Laboratories that run liquid chromatographs collect solvent waste in bottles on or under the bench. They need a multi-port bottle cap that takes waste from up to three lines and sends the displaced vapour through a carbon filter. Full bottles are changed often by one person in gloves, with the lines still attached, so the lines must not be wound up. Waste arrives from above by gravity or from the instrument's pump. It must drain into the bottle without standing in the cap. Unused ports are plugged.

The maker is a small laboratory-ware firm. It has printing, sheet cutting, moulding, machining and welding in house or nearby, and ordinary suppliers of castings, seals, fasteners and stock.

| Subject | Target or limit |
|---|---|
| Volume | 600 a year |
| Bottle | 38-430 neck: 37.2 mm over thread, 4.23 mm pitch, one start; thread begins 7.5 mm below rim; mouth at least 25 mm; flat rim out to 34 mm; cap ends within 24 mm below rim |
| Waste ports | Three, 1/4-18 NPT female, ASME B1.20.1 |
| Filter port | One, upright, 1/2-14 NPT female, ASME B1.20.1 |
| Clear passage | 8 mm for each waste line; 16 mm for vapour |
| Bottle change | Attached lines do not turn |
| Size | At most 70 mm across and 105 mm high |
| Mass | At most 90 g, without fittings |
| Hand tightening | Seals at 2 N m, survives 3 N m |
| Hose fitting | 50 N push along any waste port |
| Leak test | 0.3 bar air; room pressure in use |
| Contents and temperature | Water, ethanol, methanol, acetonitrile; 5 to 40 °C |

**Design reasoning**

## Changing the bottle without winding up the hoses

A plain screw cap fails first on the hoses. The neck thread needs about 10.6 mm of travel, and at 4.23 mm a turn that is 2.5 turns for every attached line. A swivel at each port would cure it, but with three moving seals in the waste. I turn only the part that grips the bottle: a loose collar clamps a ported body that stands still, though so far it must be held over the last 32°. No seal then has to run.

The collar must stay on the body, yet its 30 mm hole cannot pass the body's wide top or the flange it presses on. Snapping it over a 34.8 mm flange would stretch the hole by 16%, too much for a stiff plastic shoulder. So the body is split. An insert carries the flange, the collar drops over its neck, and a head screws in above and traps it.

The neck leaves the collar 11 mm of free rise. The bottle thread lets go after 10.6 mm, so the collar comes free before it touches the head.

## Three lines and a filter on one head

Upright waste ports beside the filter port look simple to drill. Within the 70 mm limit, with 2 mm of wall outside a 13.6 mm thread, their centres stand at most 26 mm from the axis. A barb's hexagon, about 16 mm over its corners, then limits the filter's body to 36 mm across, and the hoses rise close beside it. Horizontal ports clear the filter but have no fall, so waste stands in them.

The three ports therefore tilt 45° from upright, 120° apart, on a 40° cone. The drill meets the surface 5° from square. The cone's slant is 16.6 mm and each chamfered mouth takes about 14.9 mm of it; the edge radii use most of the rest. That sets the 63.5 mm rim: with the same 38 mm shoulder and a rim 1 mm smaller, the mouths would cut into the edge radii.

The 11.1 mm passages break into a 17 mm central bore just below the filter port's drilled hole. The waste and filter threads stay 1.9 mm apart at their closest.

## Keeping waste out of the joint

Liquid runs down the same bore that vapour climbs. The head's spigot reaches 14 mm into the insert and ends in an 18 mm drip lip above a 19 mm bore, so waste falls past the joint. A funnel under the thread leads stray drips into that bore. The insert's nose tapers to 21 mm and drips inside the bottle's mouth.

The joint is M24 x 1.5 with 7.3 mm engaged, and it pulls the head's stem down on the insert's neck. A taper thread would need tape and would not stop at a fixed height. The socket's thread runs 1.75 mm past the spigot's. With only half a pitch, 0.75 mm, its lower end would touch the cone above the drip lip just as the stem seats; the other 1 mm is a gap, against about 0.5 mm of turning tolerance. The seal is a 1.5 mm O-ring above the thread. Its groove is 22 mm across in a 24.4 mm bore, which leaves 1.2 mm for the cord: 20% squeeze.

## Sealing on the rim

A foam ring 1.5 mm thick takes up unevenness in the rim, and a 0.25 mm PTFE ring below it faces the solvent. Both are 34.5 mm outside, to cover the 34 mm rim, and 24 mm inside. They stretch 2% over the 24.5 mm nose into a groove, so they stay with the cap when it is lifted.

With friction near 0.27 at the thread and the shoulder, the torque acts through about 10 mm, so 2 N m / 0.010 m gives 200 N. Over a rim from 25 to 34 mm, 417 mm², that is 0.48 MPa. The foam grade must give about 25% at this pressure, or 0.375 mm: the last 32° of the collar's turn.

## Materials against the solvents

Head, insert and collar are polypropylene, which bears water, alcohols and acetonitrile. PTFE would resist more, but the same 86 cm³ would weigh 86 x 2.2 = 189 g, twice the limit. The O-ring is FFKM because it meets mixed vapour.

## Making 600 a year

The head is turned from bar in two chuckings, since its central bore is reached from both ends. The hexagon and filter thread follow on the mill, and the waste ports on an angle fixture. Moulding would need threaded cores in four directions and would leave thick sections that sink. Both pipe threads are cut with standard taper taps, with extra depth for the taps' lead.

The insert is also turned, which gives a clean seal face and a true O-ring bore. Six shallow flats are milled on its neck.

The collar is moulded. Its coarse thread and 60 grip flutes come from the tool instead of being cut on every piece. This asks for a near-even wall, 0.6° of draft on the outside and a core that unscrews; the flutes keep the collar from turning with it. The two sealing rings are laser-cut from sheet on one path. Only the O-ring, 21.5 x 1.5, is bought.

## Closing the body around the collar

1. Push the foam ring, then the PTFE ring, over the nose into the groove.
2. Lower the collar over the insert's neck. The 34.8 mm flange passes the 35.2 mm thread crests.
3. Fit the O-ring to the head's spigot.
4. Hold the insert by all six flats in split jaws above the collar, and screw the head in to 4 N m by its 27 mm hexagon.
5. Check that the collar spins, plug the ports and leak-test.

## Check against the brief

- **Volume:** not yet shown to suit 600 a year; the collar's tool is not costed, and must be weighed against turning the collar before release.
- **Bottle fit:** met. The nose is 24.5 mm in a 25 mm mouth, and the skirt ends 21.6 mm below the rim when tight.
- **Ports:** met in number and nominal size. Taper and full thread depth are to be tested with the plug gauge, and the fittings need PTFE tape.
- **Passages:** met, at 11.1 mm for each line and 17 mm for vapour. Every passage falls toward the bottle, but the inner end of a port's thread may hold a few drops; draining is to be tested with barbs fitted.
- **Lines do not turn:** met while the collar runs down; missed over the last 32° if the head is left free. There the collar drags the body with about 200 N x 16 mm x 0.27 = 0.9 N m, while PTFE on the rim resists with perhaps 0.3 N m. The user must hold the head then, and again at the start of loosening. One gloved person then has collar, head and bottle to grip, so the one-person change isn't shown either. Before release, the collar must drag less and the rim grip more, since even PTFE under the collar would drag with about 200 N x 16 mm x 0.1 = 0.32 N m; the clamp must then be worked out again and the slip tested with lines attached, by one person in gloves.
- **Size:** met, 63.5 mm across and 93 mm high.
- **Mass:** met, about 78 g from 86 cm³ at 0.905 g/cm³.
- **Tightening:** the seal at 2 N m is to be tested with the chosen foam. At 3 N m the foam sees 300 N / 417 mm² = 0.72 MPa, and its recovery is to be tested too. The plastic's strength at 3 N m is met by calculation, against a yield near 30 MPa, or 20 MPa at 40 °C. The collar's 2 mm shoulder carries 300 N over a circle 100 mm round with a 1.65 mm lever, about 7 MPa, and its skirt about 300 N / 193 mm² = 1.6 MPa.
- **Hose push:** strength met. The weakest section is the spigot under the O-ring groove, where 50 N x 14.3 mm bends it by 0.72 N m; over 673 mm³ that is 1.1 MPa. The joint's preload adds about 540 N / 153 mm² = 3.5 MPa and its twist 1.5 MPa: about 6 MPa in all, against the same yield. Whether the rim seal stays tight during the push is to be tested.
- **Leak test:** to be tested. Air at 0.3 bar lifts with 908 mm² x 0.03 MPa = 27 N, against 200 N of clamp.
- **Contents and temperature:** the materials suit the list; long exposure is to be tested.

Two trade-offs and an open risk remain. Polypropylene swells in chlorinated and aromatic solvents, so the cap is limited to the listed ones. It also relaxes, and the head joint's undoing torque may fall from an estimated 3.7 N m to below 2 N m, so the head must be held when a filter is removed. Holding it while the collar is tightened also loads the joint in the undoing direction, by up to 300 N x 16 mm x 0.27 = 1.3 N m. The relaxed torque must be worked out and a lock added; the model has none yet. The drip lip is only 0.5 mm thick and needs care before assembly. The model still lacks the changes that make the collar drag less and the rim grip more.

design.py (build123d, millimetres) builds the pieces and their assembly, and ends with product, the parts list, where each made piece names the folder of its shop programs. Its other words: bodies: what moves as one, the first standing still; joints: a tree, each at 0 in the pose drawn; holds_by: the pair that keeps a setting, or hand, or load; flexible: thin and springy; stops: copies that meet at the end of a range; order: each copy with the way it comes from, and how far; show: about six seconds of the product at work; part_of: the larger machine; yearly: how many are made in a year; spec: the ratings, loads, sizes and flows of such a product.

FILE: design.py
"""Solvent waste manifold cap for a 38-430 bottle: one 1/2 NPT vent and three 1/4 NPT inlets."""
from math import radians, tan

from build123d import *


# Pipe threads to ASME B1.20.1: major diameter at the port's face, pitch and tap drill; cut with standard taper taps to the plug gauge
VENT_MAJOR, VENT_PITCH, VENT_DRILL = 21.22, 1.814, 18  # 1/2-14 NPT, for the vapour filter
PORT_MAJOR, PORT_PITCH, PORT_DRILL = 13.62, 1.411, 11.1  # 1/4-18 NPT, for hose barbs and plugs
VENT_THREAD, PORT_THREAD = 16.5, 12.5  # 13.6 and 10.2 of full thread, and the taps' lead of 1.5 threads
NPT_TAPER = 1 / 16
# A tap is listed by one diameter: each taper thread is drawn plain at its small end, the one that enters the drilled hole
VENT_D, PORT_D = round(VENT_MAJOR - NPT_TAPER * VENT_THREAD, 2), round(PORT_MAJOR - NPT_TAPER * PORT_THREAD, 2)

# Parallel threads, plain at the major diameter
JOINT_D, JOINT_PITCH = 24, 1.5  # M24 x 1.5, head in insert, tightened to 4 N m on the shoulder
CAP_D, CAP_PITCH, CAP_DEPTH = 37.6, 4.23, 1.2  # 38-430 cap, for the bottle

# O-ring between head and insert, drawn free; it lies above the thread and meets only vapour
RING_BORE, RING_CORD, RING_SQUEEZE = 21.5, 1.5, 0.2
GLAND_D, GLAND_W, GLAND_LAND = RING_BORE + 0.5, 2.5, 1  # its groove in the spigot, also the thread's relief
GLAND_END = GLAND_LAND + GLAND_W
SEAL_BORE = GLAND_D + 2 * RING_CORD * (1 - RING_SQUEEZE)

# Head, from the stem's end face
HEAD_H = 54
STEM_D = 34
RIM_D, RIM_H = 63.5, 11
SHOULDER_D, CONE_ANGLE = 38, 40
UNDER_ANGLE = 25  # cone under the rim
HEX_AF, HEX_H, HEX_CORNER_R, HEX_EDGE_R = 27, 6.5, 1.5, 0.5
EDGE_R, BLEND_R, VENT_CHAMFER, PORT_CHAMFER = 1, 2, 1.2, 1
PORTS, PORT_TILT = 3, 45
PORT_DEPTH, VENT_DEPTH, CHAMBER_D = 30, 19.5, 17
SPIGOT_L, LIP_D = 14, 18  # the spigot points down and ends in a drip lip, so the waste falls past the joint
SPIGOT_THREAD_END = SPIGOT_L - (JOINT_D - LIP_D) / 2
SHOULDER_Z, VENT_END, CHAMBER_TOP = HEAD_H - HEX_H, HEAD_H - VENT_THREAD, HEAD_H - VENT_DEPTH
RIM_TOP = SHOULDER_Z - (RIM_D - SHOULDER_D) / 2 * tan(radians(CONE_ANGLE))
RIM_Z = RIM_TOP - RIM_H
STEM_H = RIM_Z - (RIM_D - STEM_D) / 2 * tan(radians(UNDER_ANGLE))
PORT_R, PORT_Z = (RIM_D + SHOULDER_D) / 4, (RIM_TOP + SHOULDER_Z) / 2  # midway up the cone
PORT_TURNS = range(0, 360, 360 // PORTS)

# Collar, from the skirt's edge
COLLAR_D, COLLAR_H, COLLAR_EDGE_R, COLLAR_HOLE = 42.5, 28, 1.5, 30
BAND_H, BAND_STEP = 10.5, 0.2
RIBS, FLUTE_R, FLUTE_DEPTH = 60, 0.65, 0.45
DRAFT, BREAK = 0.6, 0.4
TOP_WALL, SEAT_H, INSIDE_R = 2, 3, 0.7  # the seat stiffens the shoulder under the clamp force
LEAD_IN = 3.5  # plain mouth below the thread
CEILING_Z = COLLAR_H - TOP_WALL
SEAT_D = CAP_D - 2 * CAP_DEPTH  # centres the flange
CAP_THREAD_TOP = CEILING_Z - SEAT_H - CAP_DEPTH

# Insert, from the flange's seal face
PLAY = 0.4  # on the diameter, in the collar
NECK_D, NECK_TOP = COLLAR_HOLE - PLAY, 16
FLATS_AF, FLATS_Z = 28.5, 10  # held on all six, in split jaws, while the head is screwed in
FLANGE_D, FLANGE_T = SEAT_D - PLAY, 3  # passes the collar's thread crests
SEAL_MOUTH = SEAL_BORE + 2 * BREAK  # leads the O-ring in
SOCKET_GAP = 1  # keeps the thread's lower end off the spigot's cone when the stem seats
SOCKET_DEPTH, SOCKET_CORE = SPIGOT_THREAD_END + JOINT_PITCH / 2 + SOCKET_GAP, JOINT_D - JOINT_PITCH
BORE_D = 19  # wider than the drip lip; the socket drains into it through a funnel
NOSE_D, NOSE_TIP_D, NOSE_LAND, NOSE_L = 24.5, 21, 4, 10  # centres in the bottle's mouth and sheds drips
GROOVE_D = 24  # keeps the liner, which stretches 2% over the nose
SOCKET_TOP, SOCKET_END = NECK_TOP - GLAND_END - (SEAL_BORE - JOINT_D) / 2, NECK_TOP - SOCKET_DEPTH
FUNNEL_TOP = NECK_TOP - SPIGOT_L
FUNNEL_END = FUNNEL_TOP - (SOCKET_CORE - BORE_D) / 2

# Liner of closed-cell polyethylene foam, faced with PTFE toward the bottle; drawn free
GASKET_D, GASKET_T, FACING_T = 34.5, 1.5, 0.25
LINER_T = GASKET_T + FACING_T
SQUEEZE = 0.25  # of the foam, which gives that at 0.5 MPa: the collar's 200 N on the bottle's rim

# Places as on a bottle, with the collar down on the flange; on a bench the head sinks until its stem rests on the collar
INSERT_Z = CEILING_Z - FLANGE_T
HEAD_Z = INSERT_Z + NECK_TOP
END_PLAY = HEAD_Z - COLLAR_H
HEAD_TURN = 16


def port_place(turn):
    """The middle of an inlet's mouth on the head, with z pointing out of it."""
    return Rot(Z=turn) * Pos(0, -PORT_R, PORT_Z) * Rot(X=PORT_TILT)


def corners(section, *heights):
    """The outer corners of a half section at these heights."""
    return [section.vertices().filter_by_position(Axis.Y, z - 0.01, z + 0.01).sort_by(Axis.X)[-1] for z in heights]


def make_head():
    with BuildPart() as head:
        with BuildSketch(Plane.XZ) as body:
            Polygon((0, 0), (STEM_D / 2, 0), (STEM_D / 2, STEM_H), (RIM_D / 2, RIM_Z), (RIM_D / 2, RIM_TOP),
                    (SHOULDER_D / 2, SHOULDER_Z), (0, SHOULDER_Z), align=None)
            fillet(corners(body, 0, RIM_Z, RIM_TOP), EDGE_R)
            fillet(corners(body, STEM_H, SHOULDER_Z), BLEND_R)
        revolve()
        # Spigot with its O-ring groove, thread and drip lip
        with BuildSketch(Plane.XZ):
            Polygon((0, 0), (0, -SPIGOT_L), (LIP_D / 2, -SPIGOT_L), (JOINT_D / 2, -SPIGOT_THREAD_END), (JOINT_D / 2, -GLAND_END),
                    (GLAND_D / 2, -GLAND_END), (GLAND_D / 2, -GLAND_LAND), (JOINT_D / 2, -GLAND_LAND), (JOINT_D / 2, 0), align=None)
        revolve()
        # Spanner hexagon
        with BuildSketch(Plane.XY.offset(SHOULDER_Z)) as hexagon:
            RegularPolygon(HEX_AF / 2, 6, major_radius=False)
            fillet(hexagon.vertices(), HEX_CORNER_R)
        extrude(amount=HEX_H)
        shoulder, top = head.faces().filter_by(Plane.XY).sort_by(Axis.Z)[-2:]
        fillet(top.edges() + shoulder.inner_wires()[0].edges(), HEX_EDGE_R)
        # Chamber and vent port
        with BuildSketch(Plane.XZ):
            Polygon((0, -SPIGOT_L), (CHAMBER_D / 2, -SPIGOT_L), (CHAMBER_D / 2, CHAMBER_TOP - (VENT_DRILL - CHAMBER_D) / 2),
                    (VENT_DRILL / 2, CHAMBER_TOP), (VENT_DRILL / 2, VENT_END), (VENT_D / 2, VENT_END),
                    (VENT_D / 2, HEAD_H - VENT_CHAMFER), (VENT_D / 2 + VENT_CHAMFER, HEAD_H), (0, HEAD_H), align=None)
        revolve(mode=Mode.SUBTRACT)
        # Inlet ports
        with Locations(*map(port_place, PORT_TURNS)):
            CounterBoreHole(PORT_DRILL / 2, PORT_D / 2, PORT_THREAD, PORT_DEPTH)
        cone = head.faces().filter_by(GeomType.CONE).filter_by(lambda face: len(face.inner_wires()) == PORTS)[0]
        chamfer(cone.inner_wires().edges(), PORT_CHAMFER)
    return head.part


def make_insert():
    with BuildPart() as insert:
        with BuildSketch(Plane.XZ) as wall:
            Polygon((BORE_D / 2, -NOSE_L), (NOSE_TIP_D / 2, -NOSE_L), (NOSE_D / 2, -NOSE_LAND), (NOSE_D / 2, -LINER_T),
                    (GROOVE_D / 2, -LINER_T), (GROOVE_D / 2, 0), (FLANGE_D / 2, 0), (FLANGE_D / 2, FLANGE_T),
                    (NECK_D / 2, FLANGE_T), (NECK_D / 2, NECK_TOP), (BORE_D / 2, NECK_TOP), align=None)
            chamfer(corners(wall, 0, FLANGE_T, NECK_TOP), BREAK)
        revolve()
        # Socket for the head: lead-in, O-ring bore, thread and funnel
        with BuildSketch(Plane.XZ):
            Polygon((0, NECK_TOP), (0, FUNNEL_END), (BORE_D / 2, FUNNEL_END), (SOCKET_CORE / 2, FUNNEL_TOP), (SOCKET_CORE / 2, SOCKET_END),
                    (JOINT_D / 2, SOCKET_END), (JOINT_D / 2, SOCKET_TOP), (SEAL_BORE / 2, NECK_TOP - GLAND_END),
                    (SEAL_BORE / 2, NECK_TOP - GLAND_LAND), (SEAL_MOUTH / 2, NECK_TOP), align=None)
        revolve(mode=Mode.SUBTRACT)
        # Six spanner flats
        with BuildSketch(Plane.XY.offset(FLATS_Z)):
            Circle(FLANGE_D / 2)
            RegularPolygon(FLATS_AF / 2, 6, major_radius=False, mode=Mode.SUBTRACT)
        extrude(amount=NECK_TOP - FLATS_Z, mode=Mode.SUBTRACT)
    return insert.part


def make_collar():
    slope = tan(radians(DRAFT))
    band_r = COLLAR_D / 2 - BAND_H * slope
    rib_r, rib_h = band_r - BAND_STEP, COLLAR_H - BAND_H
    with BuildPart() as collar:
        with BuildSketch(Plane.XZ) as wall:
            Polygon((CAP_D / 2 + BREAK, 0), (COLLAR_D / 2, 0), (band_r, BAND_H), (rib_r, BAND_H), (rib_r - rib_h * slope, COLLAR_H),
                    (COLLAR_HOLE / 2, COLLAR_H), (COLLAR_HOLE / 2, CEILING_Z), (SEAT_D / 2, CEILING_Z),
                    (SEAT_D / 2, CEILING_Z - SEAT_H), (CAP_D / 2, CAP_THREAD_TOP), (CAP_D / 2, LEAD_IN), align=None)
            fillet(corners(wall, COLLAR_H), COLLAR_EDGE_R)
            fillet(corners(wall, CEILING_Z, CAP_THREAD_TOP), INSIDE_R)
        revolve()
        # Flutes between the grip ribs
        with Locations((0, 0, BAND_H)), PolarLocations(rib_r - FLUTE_DEPTH + FLUTE_R, RIBS):
            Cone(FLUTE_R, FLUTE_R + rib_h * slope, rib_h, align=(Align.CENTER, Align.CENTER, Align.MIN), mode=Mode.SUBTRACT)
    return collar.part


def make_gasket(thickness=GASKET_T):
    with BuildPart() as gasket:
        with BuildSketch():
            Circle(GASKET_D / 2)
            Circle(GROOVE_D / 2, mode=Mode.SUBTRACT)
        extrude(amount=thickness)
    return gasket.part


def make_gasket_facing():
    return make_gasket(FACING_T)


def make_o_ring():
    with BuildPart() as ring:
        Torus((RING_BORE + RING_CORD) / 2, RING_CORD / 2)
    return ring.part


if __name__ == "__main__":
    assembly = Compound(children=[
        Location((0, 0, INSERT_Z), (0, 0, HEAD_TURN)) * make_insert(),  # Insert-1
        Location((0, 0, INSERT_Z - GASKET_T)) * make_gasket(),  # Gasket-1
        Location((0, 0, INSERT_Z - LINER_T)) * make_gasket_facing(),  # Gasket facing-1
        Location((0, 0, 0)) * make_collar(),  # Collar-1
        Location((0, 0, HEAD_Z - GLAND_LAND - GLAND_W / 2)) * make_o_ring(),  # O-ring-1
        Location((0, 0, HEAD_Z), (0, 0, HEAD_TURN)) * make_head(),  # Head-1
    ])

INLETS = [Location((0, 0, HEAD_Z), (0, 0, HEAD_TURN)) * port_place(turn) for turn in PORT_TURNS]
OUTLET = [0, 0, INSERT_Z - NOSE_L + 1]
VENT = [0, 0, HEAD_Z + HEAD_H - 2]
RIB_GRIP, RIM_GRIP = [COLLAR_D / 2 - 0.5, 0, (BAND_H + COLLAR_H) / 2], [RIM_D / 2, 0, HEAD_Z + RIM_Z + RIM_H / 2]
NECK_LIP = 7.5  # from a 38-430 bottle's rim down to its thread
CAP_TRAVEL = INSERT_Z - LINER_T + SQUEEZE * GASKET_T - NECK_LIP - LEAD_IN  # from the thread's start to tight
CAP_ANGLE = round(CAP_TRAVEL / CAP_PITCH * 360)
SEATING = round(SQUEEZE * GASKET_T / CAP_PITCH * 360)  # the last degrees, on the gasket

product = {
    "name": "Solvent waste manifold cap, 38-430",
    "yearly": 600,
    "pieces": {
        "Head": {"folder": "head", "material": "PP", "finish": "white plastic",
                 "threads": [{"male": True, "d": JOINT_D, "pitch": JOINT_PITCH, "from": [0, 0, -SPIGOT_THREAD_END], "to": [0, 0, -GLAND_END]},
                             {"male": False, "d": VENT_D, "pitch": VENT_PITCH, "from": [0, 0, HEAD_H], "to": [0, 0, VENT_END]},
                             *({"male": False, "d": PORT_D, "pitch": PORT_PITCH, "from": list(port.position),
                                "to": list((port * Pos(Z=-PORT_THREAD)).position)} for port in map(port_place, PORT_TURNS))]},
        "Insert": {"folder": "insert", "material": "PP", "finish": "white plastic",
                   "threads": [{"male": False, "d": JOINT_D, "pitch": JOINT_PITCH, "from": [0, 0, SOCKET_TOP], "to": [0, 0, SOCKET_END]}]},
        "Collar": {"folder": "collar", "material": "PP", "finish": "white plastic",
                   "threads": [{"male": False, "d": CAP_D, "pitch": CAP_PITCH, "from": [0, 0, LEAD_IN], "to": [0, 0, CAP_THREAD_TOP]}]},
        "Gasket": {"folder": "gasket", "material": "foam", "finish": "white plastic"},  # polyethylene foam
        "Gasket facing": {"folder": "gasket_facing", "material": "PTFE", "finish": "white plastic", "flexible": True},
        "O-ring": {"bought": f"ORING {RING_BORE}x{RING_CORD}", "material": "rubber FFKM", "finish": "black rubber"},
    },
    "bodies": {"manifold": ["Insert-1", "Head-1", "O-ring-1", "Gasket-1", "Gasket facing-1"], "collar": ["Collar-1"]},
    # On a bottle the neck's thread ties the collar's turn to its slide and holds it tight; off it the collar is loose
    "joints": [{"name": "collar", "type": "turn-slide", "on": "manifold", "moves": "collar", "at": [0, 0, CEILING_Z], "axis": [0, 0, 1],
                "range": {"slide": [0, END_PLAY]}, "holds_by": "hand"}],
    "stops": [{"joint": "collar.slide", "at": 0, "between": ["Collar-1", "Insert-1"]},
              {"joint": "collar.slide", "at": END_PLAY, "between": ["Collar-1", "Head-1"]}],
    "order": [
        {"put": ["Insert-1"]},
        {"put": ["Gasket-1"], "from": [0, 0, -1], "travel": 15},
        {"put": ["Gasket facing-1"], "from": [0, 0, -1], "travel": 15},
        {"put": ["Collar-1"], "from": [0, 0, 1], "travel": 42},
        {"group": "head", "steps": [{"put": ["Head-1"]}, {"put": ["O-ring-1"], "from": [0, 0, -1], "travel": 15}]},
        {"put": ["@head"], "from": [0, 0, 1], "travel": 20},
    ],
    "show": [{"move": {"collar.turn": CAP_ANGLE, "collar.slide": CAP_TRAVEL}, "seconds": 3},
             {"move": {"collar.turn": 0, "collar.slide": 0}, "seconds": 3}],
    "part_of": "solvent waste bottle",  # sold apart from the bottle, whose rim is the gasket's other seat
    "spec": {
        "size": [RIM_D, RIM_D, HEAD_Z + HEAD_H], "grams": 78,
        "mates": [["Collar-1", "38-430 cap"], ["Head-1", "NPT 1/2"], ["Head-1", "NPT 1/4"]],
        "wetted": ["Head-1", "Insert-1", "Gasket facing-1", "O-ring-1"], "meets": ["water", "ethanol", "methanol", "acetonitrile"], "range_c": [5, 40],
        # Tightening, which the bottle's neck resists, and a hose pushed onto an inlet's barb
        "loads": [{"joint": "collar.turn", "newton_metres": 3},
                  {"on": "Head-1", "newtons": 50, "way": list(-INLETS[0].z_axis.direction), "at": list(INLETS[0].position)}],
        "flows": [*({"of": "water", "bar": 0, "in": list((inlet * Pos(Z=-3)).position), "out": OUTLET, "bore": 8} for inlet in INLETS),
                  {"of": "air", "bar": 0, "in": OUTLET, "out": VENT, "bore": 16}],
        # Barbs, filter, hose and bottle are outside ware and are not drawn; the hand grips the barb, filter or hose itself
        "acts": [
            {"act": "screw a hose barb or plug into an inlet", "mate": "1/4 NPT hose barb", "from": 0, "to": 1800,
             "hold": "Head-1", "at": list(INLETS[0].position),
             "by": ["taper thread with PTFE tape"], "curve": [[0, 20], [1080, 60], [1440, 400], [1800, 1500]], "source": "worked"},
            {"act": "spin the loose collar", "joint": "collar.turn", "from": 0, "to": 360, "grip": "Collar-1", "at": RIB_GRIP, "hold": "Head-1",
             "by": [["Collar-1", "Insert-1"]], "curve": [[0, 0.5], [10, 0.4], [360, 0.4]], "source": "worked"},
            {"act": "raise the loose collar to the stem", "joint": "collar.slide", "from": 0, "to": END_PLAY, "grip": "Collar-1", "at": RIB_GRIP,
             "hold": "Head-1", "by": [["Collar-1", "Insert-1"]], "curve": [[0, 0.08], [END_PLAY, 0.08]], "source": "worked"},
            # Screwing on and off, the other hand holds the bottle and only steadies the head
            {"act": "screw cap on", "mate": "38-430 neck", "from": 0, "to": CAP_ANGLE, "grip": "Collar-1", "at": RIB_GRIP, "hold": "Head-1",
             "by": [["Collar-1", "Insert-1"], "Gasket-1"], "curve": [[0, 30], [CAP_ANGLE - SEATING, 50], [CAP_ANGLE, 2000]], "source": "worked"},
            {"act": "screw the vapour filter into the vent", "mate": "1/2 NPT vapour filter", "from": 0, "to": 1800, "hold": "Head-1", "at": VENT,
             "by": ["taper thread with PTFE tape"], "curve": [[0, 30], [1260, 90], [1620, 600], [1800, 1500]], "source": "worked"},
            {"act": "hose on barb", "mate": "waste hose", "from": 0, "to": 12, "hold": "Head-1", "at": list(INLETS[0].position),
             "by": ["stretch of the hose"], "curve": [[0, 0], [4, 30], [6, 25], [12, 40]], "source": "usual values"},
            {"act": "screw cap off", "mate": "38-430 neck", "from": 0, "to": CAP_ANGLE, "grip": "Collar-1", "at": RIB_GRIP, "hold": "Head-1",
             "by": [["Collar-1", "Insert-1"], "Gasket-1"], "curve": [[0, 1000], [SEATING, 50], [CAP_ANGLE, 30]], "source": "worked"},
            {"act": "lift", "mate": "waste bottle", "from": 0, "to": 30, "grip": "Head-1", "at": RIM_GRIP,
             "by": ["weight"], "curve": [[0, 0.75], [30, 0.75]], "source": "worked"},
        ],
    },
}
